**Background**

Households with solar panels want to use their own power in the evening and keep the house running when the grid fails. Our installers ask for a floor-standing, stacked home battery with its inverter on top. Two people must be able to carry it in and set it up without lifting gear.

**Goals**

- Store at least 9 kWh.
- Supply at least 7 kW, three-phase, until the battery is nearly empty.
- Take over a backup circuit within 20 ms of a grid failure.
- Bear one full cycle a day for ten years.
- Leave no battery cable to be connected on site.
- Factory cost, cells included: at most €3,000.

**Constraints**

- Volume: 20,000 a year.
- Space: at most 650 mm wide, 450 mm from the wall and 1,000 mm high, without the house's cables.
- No part carried in may weigh over 50 kg.
- Site: a garage or a sheltered outside wall; rain and dust to IP54; -5 to 50 °C, with full power up to 35 °C.
- Noise: at most 35 dB at 1 m, since bedrooms are near.
- Safety: the standard 12 mm test finger touches nothing live, also while the units are being put together.
- Connections: 400 V, 50 Hz grid; three solar strings of up to 1,000 V and 16 A on standard 4 mm solar plugs; RJ45 data; M6 earth; M8 anchors in floor and wall.
- Maker: an electronics and appliance firm with press, laser, welding, coating, moulding and board lines. Its suppliers cast, forge, extrude, machine, head, wind, spin, thermoform and cut rubber, and make springs, gears and cable sets.

The designer's answer:

**Dividing 60 kg of cells**

I start with the cell, since the cells are nearly half of the mass. A 50 Ah iron phosphate cell gives 3.2 V and weighs 0.98 kg. Sixty-four of them store 64 x 3.2 x 50 = 10.24 kWh. In one case they alone would weigh 63 kg, which breaks the 50 kg limit. Four cases of sixteen would be light, but at 170 mm each the tower would reach about 1,210 mm. Two cases of 32 fit: base 40, modules 2 x 170, a connection band 45 and the inverter 443 make 870 mm with the gaskets.

Inside a module, one row of 32 cells at 28 mm pitch would be 896 mm long, against 650 allowed. Two rows of sixteen are 447.5 mm long each, and leave a column at the right for connector, fuse and cell monitor. The footprint becomes 540 x 350.

The modules could stand in parallel or in series. At the worst point, 2.5 V a cell, 7 kW plus 300 W of losses takes 91 A from a parallel battery at 80 V, but 46 A from a series one at 160 V. Series wins: a copper bar of 14 x 2 carries 55 A at 2.0 A/mm2. The price is that the tower needs both modules to run.

**Stacking without cables**

A hand-plugged battery cable is ruled out, so each unit's weight closes a blind connector. Four headed steel pins, 8 in diameter, enter sleeves of 9. Their cylindrical part guides over the last 20 mm, while the first contact meets only in the last 13.3. The socket floats 1 mm each way, so the pins do the locating. The earth pin stands 5 mm ahead of the power pins; the interlock pins close last and open first.

The live socket barrels lie 6.7 mm down bores of 6.4. Each power pin has a plastic tip and stands in a shroud that leaves a ring 3.6 wide. A 12 mm finger reaches neither.

The pins' hexagons also carry the load. Two modules and the top unit, about 127 kg, put 127 x 9.81 / 4 = 311 N on each base pin. It goes on through sleeves and posts, so the thin walls carry nothing and stay 1 mm apart. Tie strips at the rear edges hold the units together, and two brackets drop over M8 wall anchors.

**Steel below, castings on top**

The cost aim decides the battery cases. Cast aluminium 3 mm thick weighs 8.1 kg/m2 and sheet steel 1.2 mm thick 9.4, so aluminium saves little and costs several times as much a kilogram. I use DC01 steel. Floors, rims and the base's tray share one drawn form and differ in depth, trim and piercing; the tray also has beads. The walls are strips about 1.3 m long, laser cut and bent at four corners, which saves long blanking tools for three heights.

The inverter's middle shell is different. It needs a sealed room, eighteen bosses, seats for cooler and chokes, a recessed bay on each side and places to lift it. Welded sheet would put seams and loose brackets all round that room. At 20,000 a year a die-casting tool is soon spread, so shell, front cover and choke housings are A380. The casting asks for draft, even walls and slides for the bays. The bays sink the sockets 38 mm, so that plugs take up little of the width limit.

Hand grips in the bays would lie 85 mm ahead of the top unit's centre of gravity. Each carrier would have to steady it with the other hand, and if that hand slipped, its back would swing down and 40 kg could fall. So the bays have closed roofs, and two carrying handles come in the box, at a little cost. They screw into the two M8 hoist points over the centre of gravity, in place of the plugs there; the plugs go back once the unit stands.

**Cooling without a fan**

A fan would shrink the cooler, but it brings noise, dust and wear. I leave it out. Fifteen IGBTs at 9 W, six battery transistors at 8 W and three diodes at 5 W lose 198 W. The sink has 25 upright fins, 80 x 400: 25 x 2 x 0.08 x 0.4 = 1.6 m2. I estimate a rise of 40 K. The controller lowers the power from 85 °C on the sink, so full power should last to about 45 °C outside.

The transistors lie in two rows on silicone sheets, placed by moulded frames and pressed by spring combs. The eight chokes are potted in two finned housings on the shell's back, outside the warm room.

**Ten years of swelling cells**

Foam pads 2 mm thick, squeezed to 1.5, part the cells. If each cell grows by 2%, a row needs 16 x 26.5 x 0.02 = 8.5 mm; cells 0.3 off their thickness need 4.8 more. Against these 13.3 I expect the pads to give 13.5, squeezed to 0.6 mm each. A reserve of 0.2 on a guess shows nothing: their force at 0.6 mm has to be measured, and if it is too high for cells or straps, the pads must be thicker. The aluminium links between cells have an arch that gives with them. They are stamped and laser welded; a moulded PC-ABS carrier keeps them apart and holds the sense wires.

**Backup and switching**

An outside changeover switch would be one more box and slower. Eight two-pole relays on the output board do it: two ranks between inverter and backup socket, two between that socket and the grid. With the inverter parted, the grid still feeds the backup circuit.

I buy cells, semiconductors, capacitors, relays, contactors, fuses, breaker, isolator, sockets, vents and standard fastenings. Each module has its own 100 A fuse.

**Order of assembly**

First come the cases, which have nuts pressed in and are welded and coated. Cells and pads are stacked, pressed, strapped and welded to their links, then lowered into the case and bolted. Connector column, wires, gasket and lid follow. In the top unit, the sink goes on the shell from behind, then the transistors from the front and the chokes from behind. Power board, battery protection and upper boards follow from the front. The wired port panels, the band and the covers close it. On site the base is anchored and the units are stacked, the top unit's brackets dropping over the wall anchors; then the strips are screwed on.

**Check against the brief**

- Energy: met with new cells, 10.24 kWh against 9.
- Power: 160 V x 50 A less 300 W is 7.7 kW with the battery nearly empty; to be tested at full load.
- Backup within 20 ms: to be tested.
- Ten years of daily cycles: to be tested; the pads' reserve is the weak point. The cells' maker has yet to be asked for 3,650 cycles.
- No battery cable on site: met.
- Size: met, 550 x 396 x 874 against 650 x 450 x 1,000, over tie screws, pod, wall brackets and their screws; about 590 wide while the flap over the battery switch is open.
- Mass: a module comes to about 43.5 kg, the top unit to 40 and the base to 5. All are under 50 by estimate; to be weighed. The tower is about 130 kg.
- IP54 and -5 to 50 °C: to be tested. The sink's temperature is a hand estimate: 75 °C at full power in 35 °C, against 85; above about 45 °C power falls. Below 0 °C iron phosphate cells can't take the full charging current, and the modules have no heater: a charge limit or a heater has to be settled.
- Noise: no fan; hum of the chokes to be tested.
- Test finger: met at the stack connectors, by the sizes above; the bought sockets are to be tested.
- Solar: rated for it; the boards are to be tested at 1,000 V. Sockets and isolator are rated for 1,000 V and at least 25 A, and two 550 V capacitor banks stand in series.
- Connections: met. The 400 V, 50 Hz sockets, solar plugs, RJ45 ports, M6 earth stud and M8 anchor holes are all there.
- Volume: served by drawn, headed, moulded and cast parts, but not shown; the lines' hours for 20,000 a year have to be worked out.
- Cost: not costed; suppliers' prices must be summed against €3,000 before release. Steel cases, the shared drawn form and headed pins serve it.

One danger and two gaps remain. If a hoist point tears out of the cast roof while the top unit is carried, 40 kg can fall; before release, the points' hold has to be tested under a carrier's jerk, upward and sideways. The model still lacks the two carrying handles. And the play of the transistors, 0.12 a side in their frames, can exceed that of their holes in the power board, 0.1 a side, so some legs must give as it goes on. The holes have to be widened or the frames made closer.

design.py (build123d, millimetres) builds the pieces and their assembly, and ends with product, the parts list, where each made piece names the folder of its shop programs. Its other words: bodies: what moves as one, the first standing still; joins: how the copies of a body hold; joints: a tree, each at 0 in the pose drawn; flexible: thin and springy; stops: copies that meet at the end of a range; order: each copy with the way it comes from, and how far; show: about six seconds of the product at work; stands: false if it is held, hung or bolted down; mounted: what a wall, door or bench holds; yearly: how many are made in a year; spec: the ratings, loads, sizes and flows of such a product; tools: tool points with their payload; harnesses: wires and cables with their ends, holds and runs, cut to length. Part 1 of 6:

FILE: design.py
"""Stacked home battery, 10.24 kWh at 204.8 V, with a 10 kW three-phase hybrid inverter on top."""

import math
from collections import defaultdict
from functools import cache
from itertools import pairwise

from build123d import *


def corners(u, v, centre=(0, 0)):
    return [(centre[0] + a * u, centre[1] + b * v) for a in (-1, 1) for b in (-1, 1)]


def spaced(count, pitch):
    return [(k - (count - 1) / 2) * pitch for k in range(count)]


def shifted(points, u, v):
    return [(a + u, b + v) for a, b in points]


# ---- Tower
WIDTH, DEPTH, CORNER_R = 540, 350, 8
BASE_H, MODULE_H, BAND_H, INVERTER_H = 40, 170, 45, 443
MODULES = 2
STACK, LIFT = ("lower module", "upper module", "top unit"), 150
SEAM = 0.5  # each wall stops this short of the stacking plane
BAND_GAP = 2.5
BAND_Z = BASE_H + MODULES * MODULE_H
INVERTER_Z = BAND_Z + BAND_H - SEAM + BAND_GAP

# ---- Fastenings, by thread
PITCH = {3: 0.5, 4: 0.7, 5: 0.8, 6: 1}
CLEAR = {3: 3.4, 4: 4.5, 5: 5.5, 6: 6.6}
PAN_HEAD = {2.9: (5.5, 2.4), 3: (5.6, 2.4), 4: (8, 3.1), 5: (9.5, 3.7)}  # ISO 7045: across, high
CAP_HEAD = {4: (7, 3), 6: (10, 5)}  # ISO 4762: across, key
CLINCH, CLINCH_SHANK = {4: (5.4, 7.9, 2), 5: (6.4, 8.7, 2)}, 0.9  # shank, body, height; the shank's length
BLIND_NUT, BLIND_DEPTHS = (5.2, 11.2, 3.2), (6.8, 9.8)  # closed clinch nut M4: barrel, length, flange's height; thread and hole
FLANGE_NUT = {5: (8, 11.8), 6: (10, 14.2)}  # DIN 6923: across flats, flange
STANDOFF_D, STANDOFF_L, PANEL_NUT_H = 4.2, 10, 4
STUD_FLANGE, STUD_HOLE = (6.5, 1), 7  # a weld stud's flange, and the hole that clears it
TERMINAL_SCREW_L, TERMINAL_HEAD = 10, {4: (9, 1, 7, 2.8), 5: (11, 1.2, 8, 3.5)}  # DIN 6900-5: washer across and thick, head across and high
LUG_T = 1
TIE_SLOT, TIE_BAR, TIE_MOUNT_H = (5, 2.5, 1), 3, 4.5  # for cable ties 2.5 wide
GLAND_HOLE, BUTTON_HOLE = {12: 12.3, 16: 16.3, 20: 20.3, 40: 40.3}, 22.5  # for metric gland threads, and for a 22 mm button
GROMMET_HOLE, GROMMET_BORE, GROMMET_D, GROMMET_LIP = 20, 15, 24, 1.5
BOARD_T = 1.6
DRAFT, ROOT_R, CAST_R = 1, 0.6, 1  # inside corners of mouldings and of castings
EDGE_BREAK = 0.25  # on the cut edges of the outer sheets
UNSQUEEZED = {1: 1.5, 1.5: 2.5, 2: 3, 2.5: 4, 4: 6, 9: 12}  # a gasket's sheet of foam, by the gap that its stops leave

# ---- Cases of base, modules and band; heights from the unit's own stacking plane
SHEET = 1.2
BACK_W = 470
PAN_R = 2.4
FLOOR_Z, FLOOR_DEPTH = 1, 20
FLOOR_TOP = FLOOR_Z + SHEET
LID_DROP, LID_GASKET_T, LID_STOP_D = 8, 2, 8
LID_TOP = MODULE_H - LID_DROP
RIM_TOP = LID_TOP - SHEET - LID_GASKET_T
RIM_DEPTH, RIM_WINDOW = 11, (504, 306, 4)
LID = (532, 339, 3)
RIM_DRAIN, RIM_DRAINS = (24, 4, 2), [(x, RIM_TOP + 0.5) for x in spaced(3, 192)]
EDGE_Y = 161  # line of the tie screws, locating pins and lid screws
EDGE_SCREWS, END_SCREWS = [(x, s * EDGE_Y) for x in spaced(4, 96) for s in (-1, 1)], [(x, y) for y in spaced(3, 100) for x in spaced(2, 521)]
LID_SCREWS = EDGE_SCREWS + END_SCREWS
LID_BEADS, BEAD = (-192, -70, 70, 192), (12, 260, 3.5)  # places; top's width and length, height
PINS = corners(240, EDGE_Y)
PIN_D, PIN_L, PIN_FLATS = 8, 26, 13
SLEEVE_D, SLEEVE_BORE, FOOT_D, FOOT_DROP = 13, 9, 16, 5.5
PIN_COLLAR, PIN_END, PIN_NECK, PIN_NECK_D = LID_DROP - FOOT_DROP, -9, -SHEET, 4.7
DECK_T, DECK_PLAY = 1.5, 0.4
DECK_TOP = BAND_H - SEAM
SLEEVE_TOP = DECK_TOP - DECK_T
MODULE_POST_D, MODULE_POST_H = 10, LID_TOP - SHEET - SLEEVE_TOP
TIE_SCREW_Z = 13
TIE_W, TIE_T, TIE_FROM, TIE_TO = 22, 2, 3, 409
TIE_HOLES = [BASE_H - TIE_SCREW_Z] + [BASE_H + k * MODULE_H + TIE_SCREW_Z for k in range(MODULES + 1)]
TIE_TURN = 15 * 360  # takes a tie screw clear of the strip
BAND_SCREW_Y = -126
BASE_EARTH = (124, 20)  # y, z of the base's side screw
BASE_PAN_DEPTH, BASE_DECK_DEPTH = 13, 8.5
BASE_DECK_Z = BASE_H - LID_DROP - SHEET
BASE_POST_H = BASE_DECK_Z - SHEET
BASE_RIBS, BASE_STUD_Y = (-110, 0, 110), -122
ANCHORS, ANCHOR_HOLE, ANCHOR_ACCESS = corners(170, 120), 10, 26  # M8 x 60 floor anchors
BASE_DRAINS, BRIDGE_CUP, CUP_H, CUP_WALL = corners(205, 60), (19.8, 46, 4), 21, 1.5
MODULE_VENT = (190, 110)  # x, z
HANDLE_X, HANDLE_WIRE, HANDLE_W, HANDLE_REACH, HANDLE_BEND, HANDLE_GAP = 150, 7, 110, 52, 10.5, 20
GRIP, GRIP_BACK, GRIP_WALL, GRIP_PLAY, GRIP_BARB = (20, 88, 3), 1.4, 1.8, 0.1, 0.4
SADDLE_Y, SADDLE_W, SADDLE_PLAY, HANDLE_SWING = 37.5, 16, 0.3, 172
SADDLE_L, STIFFENER, STIFFENER_H, STIFFENER_L = 36, (64, 46, 32), 9, 296  # the lid's stiffener: over all, foot and top of its channel

# ---- Cell rows: 16 cells each, two to a module
CELL_L, CELL_T, CELL_H, CELL_R = 148, 26.5, 127, 2
POLE_PITCH, POLE_D, POLE_H = 110, 14, 2.6
CELLS, PAD_T, PAD_FREE, FILM_T, END_WING = 16, 1.5, 2, 0.5, 16
CELL_PITCH = CELL_T + PAD_T
ROW_L = CELLS * CELL_PITCH - PAD_T + 2 * FILM_T
ROW_X, ROW_Y = -23.5, 76
TRAY_H, TRAY_LIP, TRAY_POCKETS, HOLDER_T, HOLDER_SIDE, HOLDER_PLAY = 6, 10, (8, 4), 2, 1.5, 0.2
HOLDER_L, HOLDER_W = ROW_L - 2 * FILM_T, CELL_L + 2 * (HOLDER_PLAY + HOLDER_SIDE)
CELL_Z = FLOOR_TOP + TRAY_H
RAIL = (12, 100, 12)
END_T, END_H, END_WALL, END_R, END_BOLT_Y = 12, 109, 2.2, 4, 40
END_X, END_W = (ROW_L + END_T) / 2, CELL_L + 2 * FILM_T
END_Z = RAIL[2] - TRAY_H
STRAP_W, STRAP_T, STRAP_Z = 16, 0.5, (22, 88)
EXTINGUISHER, EXTINGUISHER_AT = (68, 46, 12), (-32, (sum(STRAP_Z) + STRAP_W) / 2)  # size; y, z on the front row's end plate
CARRIER_H, CARRIER_SKIRT, VENT_LANE, COVER_T = 12, 8, 22, 0.8
COVER_SCREWS = corners(6 * CELL_PITCH, VENT_LANE)
WIRE_LANE, LANE_TIES, BRIDGE_T = 33, spaced(5, 108), 1.5
TIE_BRIDGES, BRIDGE_WINDOW = [(x, y) for x in LANE_TIES for y in spaced(2, 2 * WIRE_LANE)], (4, 12, 0.5)
LINKS = [(x, POLE_PITCH / 2 if k % 2 else -POLE_PITCH / 2) for k, x in enumerate(spaced(CELLS - 1, CELL_PITCH))]
LINK_W, LINK_ARCH, LINK_LAND = 20, 4.5, 21  # aluminium, 40 mm2; taps and thermistors lie on the lands beyond the welds
THERMISTOR, SENSED_LINKS = (4, 10, 2.5), (2, 8)
THERMISTORS = [(x + math.copysign(LINK_LAND, x), y) for x, y in (LINKS[k] for k in SENSED_LINKS)]
BAR_W, BAR_T = 14, 2  # copper, 28 mm2
TERMINAL_Z = CELL_Z + CELL_H + POLE_H + BAR_T
TERMINAL_Y, TERMINAL_POST = ROW_Y - POLE_PITCH / 2, (11.5, 13.5, 4)
NOTCH_W = 12.5  # in the rim, over the bolts and terminals at the rows' left end
RIM_NOTCHES = [((NOTCH_W + 10, y1 - y0 + NOTCH_W, 5), [(ROW_X - END_X + 5, y) for y in spaced(2, y0 + y1)]) for y0, y1 in ((TERMINAL_Y, ROW_Y - END_BOLT_Y), (ROW_Y + END_BOLT_Y,) * 2)]
MODULE_FUSE, MODULE_FUSE_CENTRES = (21, 38), 60  # body across and long
FUSE_WEB_X, FUSE_Z, PLUS_LOOP = 225, 84, (17, 13, 60)  # the loop's legs from terminal and socket, and its depth
FUSE_FOOT, FUSE_HEAD = (FUSE_Z + z for z in spaced(2, MODULE_FUSE_CENTRES))
BRACKET_X, BRACKET_FOOT = 215, 35
MONITOR, MONITOR_AT, MONITOR_HOLES = (80, 126), (110, 81), [(u, v) for u in spaced(2, 68) for v in spaced(3, 57)]  # size; y, z; holes
BRACKET_STUDS, BRACKET_TIES = [(BRACKET_X + 25, MONITOR_AT[0] + y) for y in spaced(2, 48)], spaced(2, 40)

# ---- Stack connector; heights from the stacking plane
STACK_X = 234
EARTH_Y, RETURN_Y, SERIES_Y, SIGNAL_Y = spaced(4, 24)
NOSE, NOSE_STEP, NOSE_TOP, NOSE_WALL = (22, 96, 6), -3, 19, 2
TOWER_D, SIGNAL_TOWER, TOWER_LEAD, ENTRY_D, ENTRY_LEAD = 12.8, (16, 16, 2), 0.9, 6.4, 0.6
SHROUD_D, SHROUD_BORE, SHROUD_MOUTH = 16.6, 13.2, -1
STACK_WINDOW = (24, 98, 7)  # lets the socket float 1 each way
PLUG_GUARD, PLUG_GUARD_T, PLUG_GUARD_H, PLUG_GUARD_GAP = (25, 99, 7.5), 1.5, 6, 1  # inside; it ends 0.5 above the feet and 4 below the shrouds
STACK_GASKET, STACK_GASKET_W = (30, 136, 7), 8  # inside
STACK_FLANGE, STACK_FLANGE_T, STACK_SEAL_T = (34, 136, 6), 2.5, 2
STACK_SCREWS = [(0, y) for y in spaced(2, 120)]
FLOAT_HOLE, INSERT_BOSS, INSERT_HOLE = 7, 10, (5, 7.5)  # for M4 inserts: across, deep
SOCKET_SEAT = -LID_DROP - SHEET - STACK_SEAL_T
SOCKET_BACK, SOCKET_TAIL = SOCKET_SEAT - STACK_FLANGE_T, TERMINAL_Z + BAR_T - MODULE_H
BACKSHELL, BACKSHELL_RIM, BACKSHELL_SLEEVE, RIB_T = (24, 136, 6), 4.5, 7.5, 1.4
PLUG_SEAT = FLOOR_TOP + STACK_SEAL_T
PLUG_ROOF, PLUG_TOP, PIN_TAIL, SIGNAL_TAIL = NOSE_TOP + 0.5, 30, 33, 27
CONTACT_D, CONTACT_BODY, CONTACT_PRESS, CONTACT_TUBE, CONTACT_TAPPED = 6, 10, 0.06, 14, 11
COLLAR_D, COLLAR_T, KNURL_L = 12, 1.5, 6
BARREL_D, BARREL_BORE, BARREL_DEPTH, BARREL_LEAD, BARREL_SEAT = 9, 6.2, 15, 0.4, 5
BARREL_STOP = NOSE_TOP - 6.5
BARREL_TOP = BARREL_STOP - 0.2
LOUVRES, LOUVRE_D, LOUVRE_L, LOUVRE_T, LOUVRE_PRESS, LOUVRE_PLAY, LOUVRE_Z = 12, 7, 7, 0.2, 0.2, 0.2, 8
POWER_TIP, EARTH_TIP, SIGNAL_TIP = 4, -1, 16  # where their metal ends: earth closes first and opens last; the interlock closes last
PIN_LEAD, CAP_STEM, CAP_STEM_L = 2, 3.2, 5
SIGNAL_BLOCK, SIGNAL_PITCH, SIGNAL_WINDOW = 12, 2.54, (9, 11, 1)
SIGNAL_SEAT, SIGNAL_COLLAR, SIGNAL_COLLAR_T, SIGNAL_BARB = SIGNAL_BLOCK - CONTACT_PRESS, (13.5, 13.5, 1), 1, 0.5
SOCKET_BOSS, PLUG_BOSS = NOSE_STEP - NOSE_WALL, 23.5  # where the bosses round the signal inserts end
EARTH_STUD_Y, EARTH_STRAP_T = -92, STUD_FLANGE[1] + 0.5  # the nut clamps the strap, clear of the stud's flange
LEAD_BRIDGE = (42, 18, 10, TIE_MOUNT_H, 11)  # over all, foot and top of its arch; height and width
BAND_MOUNT, FEED_BRIDGES = (186, -8), {"plus": [(125, 0), (45, -50), (-40, -85)], "minus": [(125, -30), (45, -80), (-70, -122)]}

# ---- Inverter shells; heights from the inverter's underside
FRONT_SEAM, REAR_SEAM, COVER_GAP = -148, 60, 1.5
SHELL_FRONT, COVER_BACK = FRONT_SEAM + COVER_GAP / 2, FRONT_SEAM - COVER_GAP / 2
CAST_WALL, COVER_WALL, BACK_WALL, CORE_DRAFT, POCKET_DRAFT, RIB_DRAFT = 3, 3.2, 4, 0.6, 1.5, 5
CORED, CORED_DEPTH = {4: 2.7, 5: 3.6, CLEAR[4]: 3.8}, 8  # cast leads for the drill, by the finished hole
ROOM_X, ROOM_BACK = 224, REAR_SEAM - BACK_WALL
BAY_FRONT, BAY_REAR, BAY_TOP, BAY_FLOOR = -118, -3, 406, 232
BAY_SILL = 2  # presses the band's gasket under each bay
BAY_MID, LEDGE = (BAY_FRONT + BAY_REAR) / 2, BAY_FRONT - CAST_WALL
ROOM_FRONT = LEDGE - 1.5 * CAST_R
PANEL, PANEL_T, PANEL_GASKET_T, PANEL_WINDOW = (111, 398, 3), 2, 2, (86, 372, 6)
BRIDGE_Z = {-1: 222, 1: 181}  # ties the shell's wall across each panel's window; on the right, below all that is wired to the isolator
PANEL_SEAT = BAY_FLOOR - PANEL_T - PANEL_GASKET_T
PANEL_SCREWS, PANEL_STOP_D = [(u, v) for u in spaced(2, 96) for v in spaced(5, 95)], 7.5
COVER_BOSS, COVER_BOLTS = 7, [(s * 259, z) for s in (-1, 1) for z in (18, 120, 222, 390)]  # reached from the bays
REAR_SCREWS = [(s * 250, z) for s in (-1, 1) for z in (40, 205, 370)]
DECK_SCREWS = [(x, -132) for x in spaced(3, 205)] + [(x, 44) for x in spaced(3, 132)]
DECK_PADS, DECK_PAD_D = DECK_SCREWS + [(x, 44) for x in spaced(2, 504)], 12
GROMMETS = {"signals": (190, -50), "plus": (-92, -107), "minus": (-125, -107)}  # from the band into the shell
LIFT_POINTS, LIFT_NUT, LIFT_HEAD = [(x, 25) for x in spaced(2, 492)], (11, 24), (15, 1.5)  # M8, for the carrying handles or a hoist's eye bolts, over the top unit's centre of gravity
BAND_WINDOW, BAND_WINDOW_Y = (426, 176, 8), -44  # leaves the band's gasket a land that the deck can squeeze
EARTH_BOSS_D, EARTH_BOSS_H, EARTH_TAPPED, SHELL_EARTHS, COVER_EARTH = 11, 12, 10.5, [(x, 424) for x in spaced(2, 490)], (-200, 352)  # M5
POD_FACE, POD_BOTTOM, POD_CORNER, POD_TOP_R = -186, 256, 9, 18
COVE = [(242, -DEPTH / 2), (248, -176.5), (253, -180.5), (POD_BOTTOM, POD_FACE)]  # height, face
FASCIA_T, FASCIA_RIM, FASCIA_PLAY = 2.5, 3, 0.3
FASCIA_END_PLAY = 0.8  # each end outgrows the recess by 0.44 at 55 C
TAPE_T, TAPE_W = 0.8, 14
RECESS = FASCIA_T + TAPE_T
COVER_RIB, COVER_RIB_X, FACE_RIB_Z, POD_RIB_Z = (2, 4), spaced(7, 80), [125 + z for z in spaced(4, 70)], (296, 408)  # width and height; places
COVER_ROOM_R, COVER_SLOPES = 2, (DRAFT, 1.4, 7.2)  # inside: of the sides, the floor and the roof
SPRUE_EYE, SPRUE_AT = 25, (0, 274)  # behind the fascia
REAR_T, REAR_H, REAR_RETURN = 1.5, 441, 32
VENT_SLOT, VENT_COLUMNS, VENT_PITCH, VENT_ROWS = (6, 40), 37, 12, (30, 76, 400)
REAR_DRAIN, REAR_DRAINS = (24, 10, 3), [(x, 0) for x in spaced(3, 186)]
WALL_BRACKETS, WALL_GAP, WALL_BRACKET_W, WALL_LEG = [(x, DEPTH / 2) for x in spaced(2, 424)], 35, 44, 42
BRACKET_SLOT, BRACKET_SLOTS, ANCHOR_SLOT = (CLEAR[5], 15.5, 3), [(u, -25) for u in spaced(2, WALL_BRACKET_W / 2)], (9, 60, 4.5)
WALL_SCREWS = [at for place in WALL_BRACKETS for at in shifted(BRACKET_SLOTS, *place)]

# ---- Display; places from its centre
DISPLAY_Z, DISPLAY_WINDOW = 346, (198, 52, 3)
DIGIT_X, DIGIT_W, DIGIT_H, STROKE = (-34.5, -6.5, 23), 21, 35, 2.6
BATTERY_SIGN, PERCENT_SIGN, ICON_X, ICON_Z = (-78, 9), (49.5, -14), 90, (15.5, 0.5, -14.5)
DIGIT_ACROSS, DIGIT_UP = (DIGIT_W - STROKE) / 2, (DIGIT_H - STROKE) / 2
UPRIGHTS = [(DIGIT_X[0] + DIGIT_ACROSS, z) for z in spaced(2, DIGIT_UP)] + [p for x in DIGIT_X[1:] for p in corners(DIGIT_ACROSS + 1, DIGIT_UP / 2, (x, 0))]
CROSSBARS = [(x, z) for x in DIGIT_X[1:] for z in spaced(3, DIGIT_UP)]
SIGN_W, SIGN_HEAD, SIGN_BARS = 21, (0, 7.5), [(0, z - 4.5) for z in spaced(3, 5)]
LAMPS = [((SIGN_W, 8, 2.5), *shifted([SIGN_HEAD], *BATTERY_SIGN)), *zip([(8, 9, 1.5), (5.5, 8, 1), (9.5, 10, 4.5)], [(ICON_X, z) for z in ICON_Z])]  # size, place
PERCENT_SLANT, PERCENT_DOTS = 52, [(-3.8, 2.4), (3.8, -2.4)]
DIFFUSER_T, MASK_DEPTH, MASK_WALL = 0.25, 4.75, 1.8
DISPLAY_BOARD, DISPLAY_HOLES = (226, 60), corners(107, 22)
DISPLAY_BOARD_Y = POD_FACE + RECESS + DIFFUSER_T + MASK_DEPTH
POD_INSIDE, COVER_MOUNT = POD_FACE + RECESS + COVER_WALL, (142, 340)

# ---- Left bay: y, height
GRID_AT, BACKUP_AT, BUTTON_AT, WINDOW_AT, METER_AT = (-40, 351), (-40, 276), (-33, 191), (-68, 146), (-40, 97)
AC_FLANGE, AC_NOSE, AC_BODY, AC_SCREWS = (32, 55, 3), (22, 44, 4), (18, 40, 6), corners(12, 23.5)
AC_POLES, AC_DEPTH, BUTTON_DEPTH, PORT_DEPTH = spaced(5, 7.5), 20, 27, 16
WINDOW, WINDOW_H, WINDOW_FLOOR = (92, 35, 3), 18, 2.5
MOUTH_FROM, MOUTH_TO, MOUTH_W = -31, 43.5, 30
WELL, WELL_WALL, FRAME_WALL, FLAP_GASKET_T = (60, 22, 6), 3, 2.2, 2  # the sealed room round the toggle, with 18 for a finger at each end
FLAP_T, FLAP_PLAY, FLAP_OPEN, FLAP_REST = 2.5, 0.4, 104, (5, 4, 1.5)
FLAP_Z = WINDOW_H - FLAP_T
HINGE_U, HINGE_Z, KNUCKLE_L = 39.5, 15, 6
HINGE_PIN, HINGE_PIN_L, HINGE_HEAD, HINGE_KNURL = 2, 34, (3.4, 0.7), 2.5
THUMB_U, THUMB_D, THUMB_H, THUMB_L, THUMB_BOSS, THUMB_RELIEF, THUMB_TURN = -37, 11, 15, 8, 8.6, 0.5, 180
BREAKER_U, BREAKER, TOGGLE_SLOT, TOGGLE_Z, TOGGLE_L, TOGGLE_THROW = 2.5, (63.5, 38, 66), (26, 11, 2), -6, 22.5, 50
BREAKER_SCREWS, BREAKER_POLES, BREAKER_TABS = [(BREAKER_U + u, 0) for u in spaced(2, 52)], corners(22, 9.5), (8, 7)  # the auxiliary switch's tabs: apart, long
BAIL_AT, BAIL_W, BAIL_REACH, BAIL_WIRE, BAIL_BEND = (BAY_MID, 39), 60, 33, 6, 9
BAIL_SCREWS = [(u, 0) for u in spaced(2, BAIL_W)]
BAIL_PLATE, BAIL_PLATE_T, LEFT_BONDS = (76, 16, 4), 3, {"shell": (-76, 362), "cover": (-84, 290)}
BUTTON_H, BUTTON_TRAVEL = 14, 3
# ---- Right bay
ISOLATOR_AT, AERIAL_AT, VENT_AT, EARTH_AT = (BAY_MID, 345), (-42, 105), (-79, 105), (BAY_MID, 70)
PV_Z, PV_PLUS_Y, PV_MINUS_Y, PV_DEPTH = (275, 240, 205), -45, -76, 14
ISOLATOR_W, ISOLATOR_DECKS = 46, [-36 - z for z in spaced(6, 7.5)]
ISOLATOR_FLATS, LOCK_PLATE_T, LOCK_EYE, LOCK_EYE_AT = 14, 1.5, 6, (12, 20)
DATA_AT, BOND_AT = [(-42, 152), (-79, 152)], (-38, 78)

# ---- Heat sink, transistors and chokes
SINK_GASKET_T, CHOKE_GASKET_T, SINK_STOP_D = 1, 4, 10
SHELL_EYE, SHELL_EYE_AT = 38, (0, 243)  # where the shell's sprue is drilled out, inside the sink's gasket
SINK_Y, CHOKE_Y = REAR_SEAM + SINK_GASKET_T, REAR_SEAM + CHOKE_GASKET_T
SINK_W, SINK_L, SINK_Z, SINK_BASE = 270, 400, 222, 12
FINS, FIN_T, FIN_H = 25, 1.2, 80  # 1.6 m2: in still air 200 W warm it by 40 K; the controller lowers the power from 85 C on
FIN_PITCH = (SINK_W - FIN_T) / (FINS - 1)
SINK_SCREWS = [(x, z) for x in spaced(3, 105) for z in (158, 382)] + [(x, z) for x in spaced(2, 210) for z in (45, 270)]
SWITCH_ROWS, SWITCH_X, SWITCH_WINDOW = (200, 340), spaced(12, 20.5), (256, 58, 4)
DIODES = [(SWITCH_X[7], SWITCH_ROWS[0]), (SWITCH_X[8], SWITCH_ROWS[1]), (SWITCH_X[10], SWITCH_ROWS[1])]
BATTERY_SWITCHES = [(x, SWITCH_ROWS[0]) for x in SWITCH_X[:3] + SWITCH_X[-3:]]
TO247, SWITCH_DROP, LEG_PITCH, LEG_T, LEG_W, LEG_TAIL_W = (16, 21, 5), 5.5, 5.45, 0.7, 2.2, 1.2
LEG_KNEE, LAND_DROP, LEG_DROP = 12.5, 15.5, 16.5  # from the case's middle to where a leg rises, to the middle of its land, and to its hole
LEG_BEND, LEG_HOLE = 0.4, 1.6  # the hole is 0.2 over the tail's diagonal
THERMAL_PAD, THERMAL_PAD_T, THERMAL_PAD_DROP = (254, 40, 3), 0.3, 8  # reaches 7 beyond all that is live
FRAME_T, FRAME_PLAY, FRAME_RIM, SINK_SENSOR = 2, 0.12, 3, (-122, 354)
CLIP_T, CLIP_PRESS, CLIP_FREE, CLIP_SCREWS = 0.8, 0.2, 5.5, [(x, 18.5) for x in spaced(6, 41)]  # bent 5.5 degrees further than it sits, each finger presses with 27 N
CLIP_PLACES, KEY_HOLE = [at for z in SWITCH_ROWS for at in shifted(CLIP_SCREWS, 0, z)], 5  # a key reaches the clips' screws through the power board
CHOKE_X, CHOKE_Z, CHOKE_PLACES = 184, 265, spaced(4, 70)
CORE_WINDOW, CORE_BUILD, CORE_W, CORE_GAP = (22, 40), 12, 30, 1.5  # with both coils in series 0.7 mH, and 1.3 T at 35 A peak
LEG_X = (CORE_WINDOW[0] + CORE_BUILD) / 2
FORMER_T, FORMER_L, COIL_BUILD, COIL_L, LINER_T = 1, 35, 8, 34, 2
CORE_PLAY = 0.5  # a side, of the core's leg in its former; the potting fills it
FORMER_BORE, COIL_EYE = ((CORE_BUILD + 2 * gap, CORE_W + 2 * gap, gap) for gap in (CORE_PLAY, CORE_PLAY + FORMER_T))
TAB_T, TAB_W, TAB_LAP = 1, 10, 7.5  # copper on the coils' end turns
COIL_DEPTH = COIL_EYE[1] + 2 * COIL_BUILD
TROUGH, TROUGH_DEPTH, TROUGH_FLANGE_T, TROUGH_EAR, POTTING_DROP = (73, 286, 6), 56, 4, 13.5, 1.5
TROUGH_FIN, TROUGH_FIN_H, TROUGH_FINS = (3.6, 276, 1.5), 32, [(x, 0) for x in spaced(6, 12.5)]
CHOKE_DEPTH = TROUGH_DEPTH - LINER_T - COIL_DEPTH / 2
COIL_TOP = COIL_DEPTH / 2 - CHOKE_DEPTH
POST_FOOT = COIL_TOP + 2 * TAB_T
CHOKE_FLANGE, CHOKE_SCREWS, POST_WINDOW = (84, 334, 9), corners(20, 156), (50, 26, 10)
BACK_SCREWS = {SINK_Y: SINK_SCREWS, CHOKE_Y: [at for x in spaced(2, 2 * CHOKE_X) for at in shifted(CHOKE_SCREWS, x, CHOKE_Z)]}  # by the face of their stops
POST_X, POST_D, POST_CHAMFER, POST_CLEAR = 14, 8, 0.3, 4.8

# ---- Boards and battery protection: x, height
BOSS_Y, BOSS_D = 48, 10
POST_L = CHOKE_Y - POST_FOOT - BOSS_Y
POWER_BOARD, POWER_AT = (420, 304), (0, 274)
POWER_SCREWS = [(x, 130) for x in spaced(5, 102)] + [(x, 270) for x in spaced(3, 135)] + [(0, 412)]
PILLARS, PILLAR_L = [(x, z) for x in spaced(2, 270) for z in (186, 412)], 60
POSTS = [(s * CHOKE_X + x, CHOKE_Z + z) for s in (-1, 1) for z in CHOKE_PLACES for x in (-POST_X, POST_X)]
BANK, BUS_CAPACITOR = (0, 258), (35, 55)
BUS_CAPACITORS, LINK_CAPACITORS, BATTERY_CAPACITORS = corners(30, 20, BANK) + corners(70, 20, BANK), corners(108, 20, BANK), [(x, 195) for x in spaced(2, 380)]
FILM_CAPACITOR, RELAY, TERMINAL, AUXILIARY, AUXILIARY_AT = (32, 18, 33), (36, 32, 36), (10, 10, 9), (89, 63.5, 25), (72, 393.5)
POWER_TERMINALS = {"BAT_P": (164, 131), "DC_N": (186, 131), "MID": (-190, 265), "PV_N": (190, 265)}
HEAVY_HOLE, SNAP_HOLE, SNAP_PINS, TERMINAL_HOLE, TERMINAL_PINS = 2.2, 2, [(u, 0) for u in spaced(2, 10)], 1.6, corners(3.8, 3.8)
SUPPLY_FUSE_AT, SUPPLY_FUSE_PINS = (172, 400), [(-u, 0) for u in spaced(2, 34)]
PLATE_T = 2
UPPER_Z, CARRIER = 298, (352, 252, 5)
CARRIER_TIES = {"bus": (37, 182), "aerial high": (166, 280), "aerial low": (166, 202)}
CARRIER_STUDS = {"grid": (-167, 414), "backup": (-167, 334), "panel": (167, 182), "shell": (167, 414)}  # one for each earth lead
TONGUE_X, TONGUE_Z, TONGUE_W, TONGUE_FRONT, TONGUE_TIES = 160, 428, 18, -98, [y - 61.5 for y in spaced(6, 11)]  # on the carrier, for the solar leads
CARRIER_Y = BOSS_Y - BOARD_T - PILLAR_L
OUTPUT_BOARD, OUTPUT_AT, INPUT_BOARD, INPUT_AT = (190, 244), (-63, UPPER_Z), (116, 244), (100, UPPER_Z)
CONTROL_BOARD, CONTROL_AT, COMM_BOARD, COMM_AT = (150, 88), (-43, UPPER_Z), (110, 88), (100, 236)
BOARD_EDGE, SPACER_L = 6, 40
TOP_BOARDS_Y, TERMINALS_Y = CARRIER_Y - STANDOFF_L - SPACER_L - 2 * BOARD_T, CARRIER_Y - STANDOFF_L - BOARD_T - TERMINAL[2]
# On the output board, from its centre: L1, L2, L3 and N run side by side in three bands
BANDS, LANES, TERMINALS_U = dict(zip(("bridge", "backup", "grid"), spaced(3, 76))), spaced(4, 17), -84
AC_TERMINALS = {band: [(TERMINALS_U, v + (-lane if band == "backup" else lane)) for lane in LANES] for band, v in BANDS.items()}
TERMINAL_POSTS = [(TERMINALS_U, v) for v in spaced(2, BANDS["grid"])]  # standoffs between the bands, behind the screwdriver's push
RELAY_RANKS = [(-4, BANDS["backup"]), (-42, BANDS["backup"]), (22, BANDS["grid"]), (-16, BANDS["grid"])]  # two part the bridge from the backup port, two the backup port from the grid
RELAYS = [(u, v + pair) for u, v in RELAY_RANKS for pair in spaced(2, LANES[2] - LANES[0])]
OUTPUT_RING, OUTPUT_CHOKE, OUTPUT_CAPACITORS = (52, 30), (14, BANDS["bridge"]), [(-30, BANDS["bridge"] + LANES[1] + v) for v in spaced(3, 19)]
WINDING_PITCH, RELAY_PINS, LEAK_AT = 11, [(-u, v) for v in LANES[1:3] for u in spaced(2, 24)], (52.5, -38.5)
OUTPUT_RING_PINS, LEAK_PINS = [(u, v) for u in spaced(2, 31) for v in spaced(4, WINDING_PITCH)], [(-u, v) for v in spaced(2, 16) for u in spaced(4, WINDING_PITCH)]
GRID_SUPPLY_AT, GRID_SUPPLY_PINS, BOND_RELAY_AT, BOND_RELAY_PINS = (67, 67.5), corners(22.5, 10.4)[:3] + [(22.5, -2.4)], (75, 102.5), [(u, -6) for u in spaced(2, 27.6)]
# On the input board: three strings run down from the top, minus left of plus
INPUT_RING, INPUT_CHOKES, INPUT_CAPACITORS = (34, 20), [(u, 58) for u in spaced(3, 35)], [(u - 9, -14) for u in spaced(3, 21)]
STRING_PITCH = 17.5
STRING_TERMINALS, BOOST_TERMINALS = [(u, 98) for u in spaced(6, STRING_PITCH)], [(36, lane - 62) for lane in LANES]
INPUT_RING_PINS = [(u, -v) for v in spaced(2, 20) for u in spaced(2, STRING_PITCH)]
PROTECTION, PROTECTION_Z = (426, 100, 5), 64
PROTECTION_SCREWS = corners(206, 36, (0, 60)) + [(50, 106)]
BOSSES = POWER_SCREWS + PILLARS + PROTECTION_SCREWS
FUSE, FUSE_CENTRES, INSULATOR_H = (22, 58), 80, 16
SENSE_FUSE, FUSE_CAP, FUSE_CLIP = (10.3, 38), 10, (0.8, 8, 8.7)  # the clips' thickness, width and mouth
FUSE_BLOCK, FUSE_BLOCK_AT, FUSE_POLES = (54, 68, 28), (-13, 82), dict(zip(("link", "plus", "minus"), spaced(3, 18)))
BLOCK_AXIS, BLOCK_ENTRY, BLOCK_SCREWS = 17, 12, [(FUSE_POLES[pole], 0) for pole in ("link", "minus")]  # heights of fuses and wires
BAR_Y = BOSS_Y - PLATE_T - INSULATOR_H
CONTACTOR_D, CONTACTOR_H, CONTACTOR_POLES, CONTACTOR_EARS, LINK_CENTRES = 40, 48, 20, 52, 35
CONTACTORS = [(POWER_TERMINALS[name][0] - CONTACTOR_POLES / 2, z) for name, z in (("BAT_P", 88), ("DC_N", 38))]  # plus, minus: each load pole lies under its terminal
INSULATORS = [(x - CONTACTOR_POLES / 2 - LINK_CENTRES - u, z) for x, z in CONTACTORS for u in (FUSE_CENTRES, 0)]
FUSE_AT, SHUNT_AT = shifted(INSULATORS[::2], FUSE_CENTRES / 2, 0)
FEED_FOOT, FEED_SLOT = 14, (7.5, CLEAR[5], 3)
RESISTOR_AT, RESISTOR_EARS, EAR_T = (76, 63), [(-20, 13), (20, -13)], 3
DEVICE_SCREWS = [(x + u, z) for x, z in CONTACTORS for u in spaced(2, CONTACTOR_EARS)] + shifted(RESISTOR_EARS, *RESISTOR_AT) + shifted(BLOCK_SCREWS, *FUSE_BLOCK_AT)
CONTROLLER_BOARD, CONTROLLER_AT = (150, 88), (-121, PROTECTION_Z)
RESISTOR_TAILS, RESISTOR_AXIS, SHUNT_HEAD = 68, 9, (28, 18, 10)
PLATE_TIES = {"left": (-20, 22), "middle": (70, 22), "right": (108, 22), "sense": (26, 30)}
STACK_MOUNTS, METER_MOUNTS = [(x, GROMMETS["signals"][1]) for x in (130, 30, -70)], [(20, -82), (-120, -82)]  # on the shell's floor: x, y
WALL_MOUNT = (20, 305)
SHELF_X, SHELF_FRONT, SHELF_TOP, RELIEF = (-140, -44), BOSS_Y - PLATE_T - PILLAR_L, PROTECTION_Z + PROTECTION[1] / 2, (3, 12, 1.5)
SHELF_TIES = {"plus": (-56, 12), "bus": (-56, -5), "bus end": (-126, -5)}  # x, y
GUARD, GUARD_T, GUARD_PILLARS = [(16, 14), (213, 14), (213, 142), (16, 142), (16, SHELF_TOP), (-108, SHELF_TOP), (-108, 46), (16, 46)], 1.5, [(206, 62), (90, 107), (22, 66)]
GUARD_Y, GUARD_MOUNT = BOSS_Y - PLATE_T - PILLAR_L, (68, 86)

# ---- Pin orders of the plugs between boards
CHAIN, DOWNWARD, PASSING = ["CHAIN_P", "CHAIN_N"], ["DOWN_P", "DOWN_N"], ["RING_P", "RING_N", "LOCK_OUT", "LOCK_BACK"]
TAPS, SENSORS = ["GND"] + [f"TAP{k + 1}" for k in range(CELLS)], ["NTC1", "GND", "NTC2", "GND"]  # after the row's letter
BUS_LINES = ["+12V_BUS", "GND", "CAN_H", "CAN_L"]
DISPLAY_LINES = ["+12V", "GND", "LED_DATA", "LED_CLOCK", "LED_LATCH", "LED_BLANK"]
BUTTON_LINES, BREAKER_LINES = ["START", "GND", "LAMP", "GND"], ["LOCK_FEED", "LOCK_OUT"]
COIL_LINES = ["LOCK_BACK", "COIL1", "LOCK_BACK", "COIL2"]
PACK_LINES, SHUNT_LINES, SINK_LINES = ["PACK_N", None, "LINK_P", None, "PRECHARGE", None, "PACK_P"], ["+3V3", "GND", "AMPS_OUTP", "AMPS_OUTN"], ["HEAT1", "GND"]
PHASES, STRINGS, SWITCHES = ["L1", "L2", "L3"], ["PV1", "PV2", "PV3"], ["MID_IN", "MID_OUT", "LOW", "HIGH"]
UPPER_LINES = ["+12V", "GND"] * 4 + ["PUMP", "GND", *(f"{phase}_{switch}" for phase in PHASES[:0:-1] for switch in SWITCHES), "PV2_LOW", "PV3_LOW", "GND", "HEAT1", "GND", "REF", "BUS_VOLTS", "GND"]
LOWER_LINES = ["+12V", "GND", "PUMP", "GND", "BAT1_LOW", "BAT1_HIGH", *(f"L1_{switch}" for switch in SWITCHES), "PV1_LOW", "BAT2_HIGH", "BAT2_LOW",
               "GND", "HEAT2", "BAT1_AMPS", "BAT2_AMPS", "GND", "REF", "BAT_VOLTS"]
OUTPUT_LINES = ["+12V", "GND"] * 3 + ["BRIDGE_ON1", "GRID_ON1", "GRID_ON2", "BOND_ON", "BRIDGE_ON2", "LEAK_TEST", *(f"{phase}_AMPS" for phase in PHASES), "LEAK", "GND", "REF",
                                      *(f"{where}{line}_VOLTS" for where in ("", "GRID_") for line in PHASES + ["N"])]
INPUT_LINES = ["+3V3", "GND", *(f"{string}_AMPS" for string in STRINGS), "REF", *(f"{line}_VOLTS" for line in ["PV_N"] + STRINGS[::-1]), "EARTH_TEST"]
# Their places on the boards
RIBBON_X = {"upper": -80, "lower": -66, "output": -5}  # from the tower's middle: each runs straight
POWER_PLUGS, OUTPUT_PLUG, INPUT_PLUG = {"J1": (RIBBON_X["upper"], 130), "J2": (RIBBON_X["lower"], -143), "J3": (-118, 140)}, (RIBBON_X["output"] - OUTPUT_AT[0], -114), (-52, 4)
CONTROL_PLUGS = {"J1": (RIBBON_X["upper"] - CONTROL_AT[0], 36), "J2": (RIBBON_X["lower"] - CONTROL_AT[0], -36), "J3": (RIBBON_X["output"] - CONTROL_AT[0], -36), "J4": (68, 16), "J5": (67, -18)}
MONITOR_PLUGS = {"J1": (10, -7), "J2": (10, 53), "J3": (-34, 38), "J4": (-34, -22)}
CONTROLLER_PLUGS = {"J1": (66, 12), "J2": (66, -27), "J3": (22, -36), "J4": (56, -37), "J5": (-68, 24), "J6": (-51, 34)}
COMM_PLUGS = {"J1": (-47, 25), "J2": (-47, 9), "J3": (32, 38), "J4": (-28, -29), "J5": (0, -29), "J6": (28, -29)}
RADIO_AT, DISPLAY_PLUG, JACK_PEGS = (6, 28), (104, -6), [(x, -7.62) for x in spaced(2, 11.43)]

CUT, COMMON = Mode.SUBTRACT, Mode.INTERSECT
ON = (Align.CENTER, Align.CENTER, Align.MIN)
UNDER = (Align.CENTER, Align.CENTER, Align.MAX)
MIDDLE = ((0, 0),)


# ---------------------------------------------------------------- Sketch planes and sketches
def level(z):
    return Plane.XY.offset(z)


def front(y):
    """Sketches in x, z; extrudes toward the front."""
    return Plane.XZ.offset(-y)


def side(x):
    """Sketches in y, z; extrudes toward the right."""
    return Plane.YZ.offset(x)


def grown(size, by):
    """A rounded rectangle's width, height and radius, larger by so much all round."""
    return size[0] + 2 * by, size[1] + 2 * by, max(size[2] + by, 0.5)


def plates(plane, w, h, r=0, at=MIDDLE):
    with BuildSketch(plane) as sketch:
        with Locations(*at):
            if 2 * r >= min(w, h):
                SlotOverall(max(w, h), min(w, h), rotation=0 if w > h else 90)
            elif r:
                RectangleRounded(w, h, r)
            else:
                Rectangle(w, h)
    return sketch.sketch


def span(plane, u0, u1, v0, v1, r=0):
    return plates(plane, abs(u1 - u0), abs(v1 - v0), r, [((u0 + u1) / 2, (v0 + v1) / 2)])


def discs(plane, d, at=MIDDLE):
    with BuildSketch(plane) as sketch:
        with Locations(*at):
            Circle(d / 2)
    return sketch.sketch


def hexagon(plane, flats, at=MIDDLE, turn=0):
    with BuildSketch(plane) as sketch:
        with Locations(*at):
            RegularPolygon(flats / 2, 6, major_radius=False, rotation=turn)
    return sketch.sketch


def outline(plane, points):
    """A polygon through (u, v) or (u, v, corner radius)."""
    if sum(a[0] * b[1] - a[1] * b[0] for a, b in zip(points, points[1:] + points[:1])) < 0:
        points = points[::-1]
    with BuildSketch(plane) as sketch:
        Polygon(*[p[:2] for p in points], align=None)
        for r in sorted({p[2] for p in points if len(p) == 3}):
            fillet([v for v in sketch.vertices() if any(p[2:] == (r,) and math.dist(p[:2], (v.X, v.Y)) < 1e-4 for p in points)], r)
    return sketch.sketch


def folded(plane, points, t, r):
    """The section of a strip t thick along a middle line, with inside bend radius r."""
    line = [Vector(p) for p in points]
    ways = [(b - a).normalized() for a, b in pairwise(line)]
    edges = {1: [], -1: []}
    for p, a, b in zip(line, ways[:1] + ways, ways + ways[-1:]):
        mitre = Vector(-a.Y - b.Y, a.X + b.X) / (1 + a.dot(b))
        turn = a.cross(b).Z
        for hand, edge in edges.items():
            q = p + mitre * (hand * t / 2)
            edge.append((q.X, q.Y) if abs(turn) < 1e-6 else (q.X, q.Y, r if hand * turn > 0 else r + t))
    return outline(plane, edges[-1] + edges[1][::-1])


def hollow(sketch, depth, draft, r):
    """What a mould's core leaves free: drafted, with a radius round its floor."""
    with BuildPart() as core:
        extrude(sketch, depth, taper=draft)
        fillet(core.edges().group_by(Axis((0, 0, 0), sketch.faces()[0].normal_at() * depth))[-1], r)
    return core.part


def feet(piece, plane):
    """The edges round the ribs and bosses that stand on a piece's faces in this plane."""
    floors = [face for face in piece.faces().filter_by(plane) if abs(plane.to_local_coords(face.center()).Z) < 1e-4]
    return [edge for floor in floors for wire in floor.inner_wires() for edge in wire.edges()]


def flat_piece(size, t, holes=(), windows=()):
    """A flat piece on z = 0. holes: (diameter, places); windows: (width, height and radius, places)."""
    with BuildPart() as piece:
        extrude(plates(level(0), *size), t)
        for window, at in windows:
            extrude(plates(level(0), *window, at=at), t, mode=CUT)
        for d, at in holes:
            extrude(discs(level(0), d, at), t, mode=CUT)
    return piece.part


def drilled(blank, holes):
    """holes: (plane, diameter, places, depth); those of a thread's diameter are tapped."""
    with BuildPart() as piece:
        add(blank)
        for plane, d, at, depth in holes:
            extrude(discs(plane, d, at), depth, mode=CUT)
    return piece.part


def edges_broken(sheet, t):
    """A piece of sheet t thick that hands meet: both rims of every cut are broken."""
    normals = defaultdict(list)
    for face in sheet.faces():
        for edge in face.edges():
            normals[edge].append(face.normal_at(edge @ 0.5))
    square = [edge for edge, (first, *others) in normals.items() if any(first.dot(other) < 0.5 for other in others)]
    return chamfer([edge for edge in square if abs(edge.length - t) > 1e-4], EDGE_BREAK)


def bent_wire(points, d, radius, plane=Plane.XY):
    with BuildPart() as wire:
        with BuildLine(plane) as path:
            FilletPolyline(*points, radius=radius)
        line = path.wire()
        with BuildSketch(Plane(line @ 0, z_dir=line % 0)):
            Circle(d / 2)
        sweep(path=line)
    return wire.part


# ---------------------------------------------------------------- Cases
def case_wall(height, holes):
    """Front, sides and rear corners in one strip. holes: (diameter, places in y, z), through both sides."""
    with BuildPart() as wall:
        with BuildSketch(level(SEAM)):
            RectangleRounded(WIDTH, DEPTH, CORNER_R)
            RectangleRounded(*grown((WIDTH, DEPTH, CORNER_R), -SHEET), mode=CUT)
            with Locations((0, DEPTH / 2)):
                Rectangle(BACK_W, 4 * SHEET, mode=CUT)
        extrude(amount=height - 2 * SEAM)
        for d, at in holes:
            extrude(discs(side(0), d, at), WIDTH, both=True, mode=CUT)
    return wall.part


def drawn_pan(depth, play=0):
    """The form of floors, rim and the base's deck, which fits inside the wall; they differ in trim and piercing."""
    with BuildPart() as pan:
        extrude(plates(level(0), *grown((WIDTH, DEPTH, CORNER_R), -SHEET - play)), depth)
        fillet(pan.edges().group_by(Axis.Z)[0], PAN_R + SHEET)
        offset(amount=-SHEET, openings=pan.faces().sort_by(Axis.Z)[-1])
    return pan.part


def beads(z, places):
    """Stiffening beads across a panel, with walls at 45 degrees."""
    w, length, h = BEAD
    with BuildPart() as form:
        extrude(plates(level(z), *grown((w, length, 4), h), at=[(x, 0) for x in places]), h, taper=45)
    return form.part


def make_base_wall():
    return case_wall(BASE_H, [(CLINCH[4][0], [(EDGE_Y, TIE_HOLES[0]), BASE_EARTH])])


def make_module_wall():
    return case_wall(MODULE_H, [(CLEAR[5], [(EDGE_Y, TIE_SCREW_Z)])])


def make_band_wall():
    return case_wall(BAND_H, [(CLEAR[5], [(EDGE_Y, TIE_SCREW_Z), (BAND_SCREW_Y, TIE_SCREW_Z)])])


def make_base_back():
    return flat_piece((BACK_W, BASE_H - 2 * SEAM), SHEET)


def make_module_back():
    """Rain that gets in at the seam runs off the rim through its slots. Gland hole M40 for the relief valve."""
    return flat_piece((BACK_W, MODULE_H - 2 * SEAM), SHEET, [(GLAND_HOLE[40], shifted([MODULE_VENT], 0, -MODULE_H / 2))], [(RIM_DRAIN, shifted(RIM_DRAINS, 0, -MODULE_H / 2))])


def make_band_back():
    return flat_piece((BACK_W, BAND_H - 2 * SEAM), SHEET)


def make_base_pan():
    with BuildPart() as pan:
        add(drawn_pan(BASE_PAN_DEPTH))
        add(beads(SHEET, BASE_RIBS))
        add(beads(0, BASE_RIBS), mode=CUT)
        extrude(discs(level(0), ANCHOR_HOLE, ANCHORS + BASE_DRAINS), SHEET, mode=CUT)
    return pan.part


def make_base_deck():
    with BuildPart() as deck:
        add(drawn_pan(BASE_DECK_DEPTH, DECK_PLAY))
        extrude(plates(level(0), *STACK_WINDOW, at=[(STACK_X, 0)]), SHEET, mode=CUT)
        for d, at in ((FLOAT_HOLE, shifted(STACK_SCREWS, STACK_X, 0)), (CLEAR[6], PINS), (ANCHOR_ACCESS, ANCHORS)):
            extrude(discs(level(0), d, at), SHEET, mode=CUT)
    return deck.part


def make_base_post():
    """Carries a locating pin's load down to the floor."""
    with BuildPart() as post:
        Cylinder(FOOT_D / 2, BASE_POST_H, align=ON)
        Hole(3)  # M6 through
    return post.part

def make_bridge_cup():
    """Sealed to the backshell, it shuts the live bridge in."""
    with BuildPart() as cup:
        add(hollow(plates(level(CUP_H), *BRIDGE_CUP), -CUP_H, DRAFT, ROOT_R + CUP_WALL))
        add(hollow(plates(level(CUP_H), *grown(BRIDGE_CUP, -CUP_WALL)), CUP_WALL - CUP_H, DRAFT, ROOT_R), mode=CUT)
    return cup.part


MODULE_POST_HOLE = [(level(MODULE_POST_H), 6, MIDDLE, -12)]


def make_module_post():
    """Stands on a sleeve and carries the units above; its top stops the lid."""
    with BuildPart() as post:
        Cylinder(MODULE_POST_D / 2, MODULE_POST_H, align=ON)
    return drilled(post.part, MODULE_POST_HOLE)


def make_floor_pan():
    with BuildPart() as pan:
        add(drawn_pan(FLOOR_DEPTH))
        extrude(plates(level(0), *STACK_WINDOW, at=[(STACK_X, 0)]), SHEET, mode=CUT)
        for d, at in ((CLEAR[5], shifted(STACK_SCREWS, STACK_X, 0)), (SLEEVE_D + 0.2, PINS)):
            extrude(discs(level(0), d, at), SHEET, mode=CUT)
        extrude(discs(side(0), CLINCH[4][0], [(y, TIE_SCREW_Z - FLOOR_Z) for y in (EDGE_Y, BAND_SCREW_Y)]), WIDTH, both=True, mode=CUT)
    return pan.part


def make_rim_frame():
    with BuildPart() as rim:
        add(drawn_pan(RIM_DEPTH))
        for window, at in [(RIM_WINDOW, MIDDLE), *RIM_NOTCHES]:
            extrude(plates(level(0), *window, at), SHEET, mode=CUT)
        for d, at in ((CLINCH[4][0], LID_SCREWS), (MODULE_POST_D + 0.2, PINS)):
            extrude(discs(level(0), d, at), SHEET, mode=CUT)
    return rim.part


def make_module_lid():
    holes = [(CLEAR[4], LID_SCREWS), (CLEAR[6], PINS), (FLOAT_HOLE, shifted(STACK_SCREWS, STACK_X, 0))]
    with BuildPart() as lid:
        add(flat_piece(LID, SHEET, holes, [(STACK_WINDOW, [(STACK_X, 0)])]))
        add(beads(SHEET, LID_BEADS))
        add(beads(0, LID_BEADS), mode=CUT)
    return lid.part


def hat_section(width, foot, top, height, length):
    """A channel along y that stands on its two flanges; foot and top are between the middles of its legs."""
    half = [(top / 2, height - SHEET / 2), (foot / 2, SHEET / 2), (width / 2, SHEET / 2)]
    with BuildPart() as hat:
        extrude(folded(front(0), [(-x, z) for x, z in half[::-1]] + half, SHEET, SHEET), length / 2, both=True)
    return hat.part


def make_lid_stiffener():
    """Leads a handle's pull to the lid's screws."""
    return hat_section(*STIFFENER, STIFFENER_H, STIFFENER_L)


def make_lid_gasket():
    notches = (2 * LID_STOP_D, LID_STOP_D, LID_STOP_D / 2), [(x + math.copysign(LID_STOP_D / 2, x), y) for x, y in END_SCREWS]
    return flat_piece(LID, UNSQUEEZED[LID_GASKET_T], [(LID_STOP_D, EDGE_SCREWS), (MODULE_POST_D, PINS)], [(RIM_WINDOW, MIDDLE), *RIM_NOTCHES, notches])


def make_lid_stop():
    """Lies in the gasket under each of the lid's screws."""
    with BuildPart() as ring:
        Cylinder(LID_STOP_D / 2, LID_GASKET_T, align=ON)
        Hole(CLEAR[4] / 2)
    return ring.part


def pin_profile(shank):
    """z = 0 under the hexagon."""
    tip, r = PIN_COLLAR + PIN_L, PIN_D / 2
    return [(0, PIN_END), (shank - 0.5, PIN_END), (shank, PIN_END + 0.5), (shank, 0), (r, 0), (r, tip - 5), (r / 2, tip), (0, tip)]


def make_locating_pin():
    """M6; the next unit stands on the hexagon."""
    with BuildPart() as pin:
        revolve(outline(Plane.XZ, pin_profile(3)), Axis.Z)
        extrude(hexagon(level(0), PIN_FLATS), PIN_COLLAR)
        revolve(span(Plane.XZ, PIN_NECK_D / 2, PIN_D / 2, PIN_NECK, 0), Axis.Z, mode=CUT)  # thread relief
    return pin.part


def sleeve_profile():
    top, flange, bore, r = FOOT_DROP + SLEEVE_TOP, FOOT_DROP + FLOOR_Z, SLEEVE_BORE / 2, SLEEVE_D / 2
    return [(0, PIN_L + 1 + 0.3 * bore), (bore, PIN_L + 1), (bore, 0.7), (bore + 0.7, 0), (FOOT_D / 2, 0), (FOOT_D / 2, flange), (r, flange), (r, top - 0.5), (r - 0.5, top), (0, top)]


def make_locating_sleeve():
    """A blind sleeve whose flange is the unit's foot; in the band its top carries the deck."""
    with BuildPart() as sleeve:
        revolve(outline(Plane.XZ, sleeve_profile()), Axis.Z)
    return sleeve.part


RAIL_HOLES = [(level(RAIL[2]), 6, [(0, -END_BOLT_Y), (0, END_BOLT_Y)], -RAIL[2])]


def make_pack_rail():
    return drilled(flat_piece(RAIL[:2], RAIL[2]), RAIL_HOLES)


def make_carry_handle():
    """Its ends are turned inward along the y axis, under the hand, so that four times the module's weight bends it with 340 MPa. The grip points toward +x."""
    end, half = HANDLE_GAP / 2, HANDLE_W / 2
    return bent_wire([(0, -end), (0, -half), (HANDLE_REACH, -half), (HANDLE_REACH, half), (0, half), (0, end)], HANDLE_WIRE, HANDLE_BEND)


def make_handle_grip():
    """Two lips snap over the handle's rod, which is the z axis. The fingers turn it so that they lie on its broad back"""
    (width, length, r), bore = GRIP, HANDLE_WIRE / 2 + GRIP_PLAY
    back, mouth = bore + GRIP_BACK, HANDLE_WIRE / 2 - GRIP_BARB
    with BuildSketch() as section:
        add(outline(Plane.XY, [(-width / 2, -mouth), (width / 2, -mouth), (width / 2, back, r), (-width / 2, back, r)]))
        for s in (-1, 1):
            add(span(Plane.XY, s * (bore + GRIP_BACK), s * (width / 2 - GRIP_WALL), -back, back - GRIP_WALL, 1), mode=CUT)
        Circle(bore, mode=CUT)
        add(outline(Plane.XY, [(-bore, -mouth), (bore, -mouth), (mouth, -2), (mouth, 0), (-mouth, 0), (-mouth, -2)]), mode=CUT)
    with BuildPart() as grip:
        extrude(section.sketch, length / 2, both=True)
    return grip.part


def make_handle_saddle():
    size = HANDLE_WIRE + SADDLE_PLAY + SHEET
    return hat_section(SADDLE_L, size, size, size, SADDLE_W)


def make_lead_bridge():
    """A battery lead lies along it, and is tied through its arch."""
    return hat_section(*LEAD_BRIDGE)


def make_board_bracket():
    """Its back lies on x = 0 and its foot on z = 0."""
    centre = MONITOR_AT[1] - FLOOR_TOP
    with BuildPart() as bracket:
        section = [(BRACKET_FOOT, SHEET / 2), (SHEET / 2, SHEET / 2), (SHEET / 2, centre + MONITOR[1] / 2)]
        extrude(folded(front(0), section, SHEET, SHEET), MONITOR[0] / 2, both=True)
        extrude(discs(side(0), STANDOFF_D, shifted(MONITOR_HOLES, 0, centre)), SHEET, mode=CUT)
        extrude(plates(side(0), *TIE_SLOT, at=[(y, centre + MONITOR[1] / 2 - TIE_BAR - TIE_SLOT[1] / 2) for y in BRACKET_TIES]), SHEET, mode=CUT)
        extrude(discs(level(0), STUD_HOLE, shifted(BRACKET_STUDS, -BRACKET_X, -MONITOR_AT[0])), SHEET, mode=CUT)
    return bracket.part
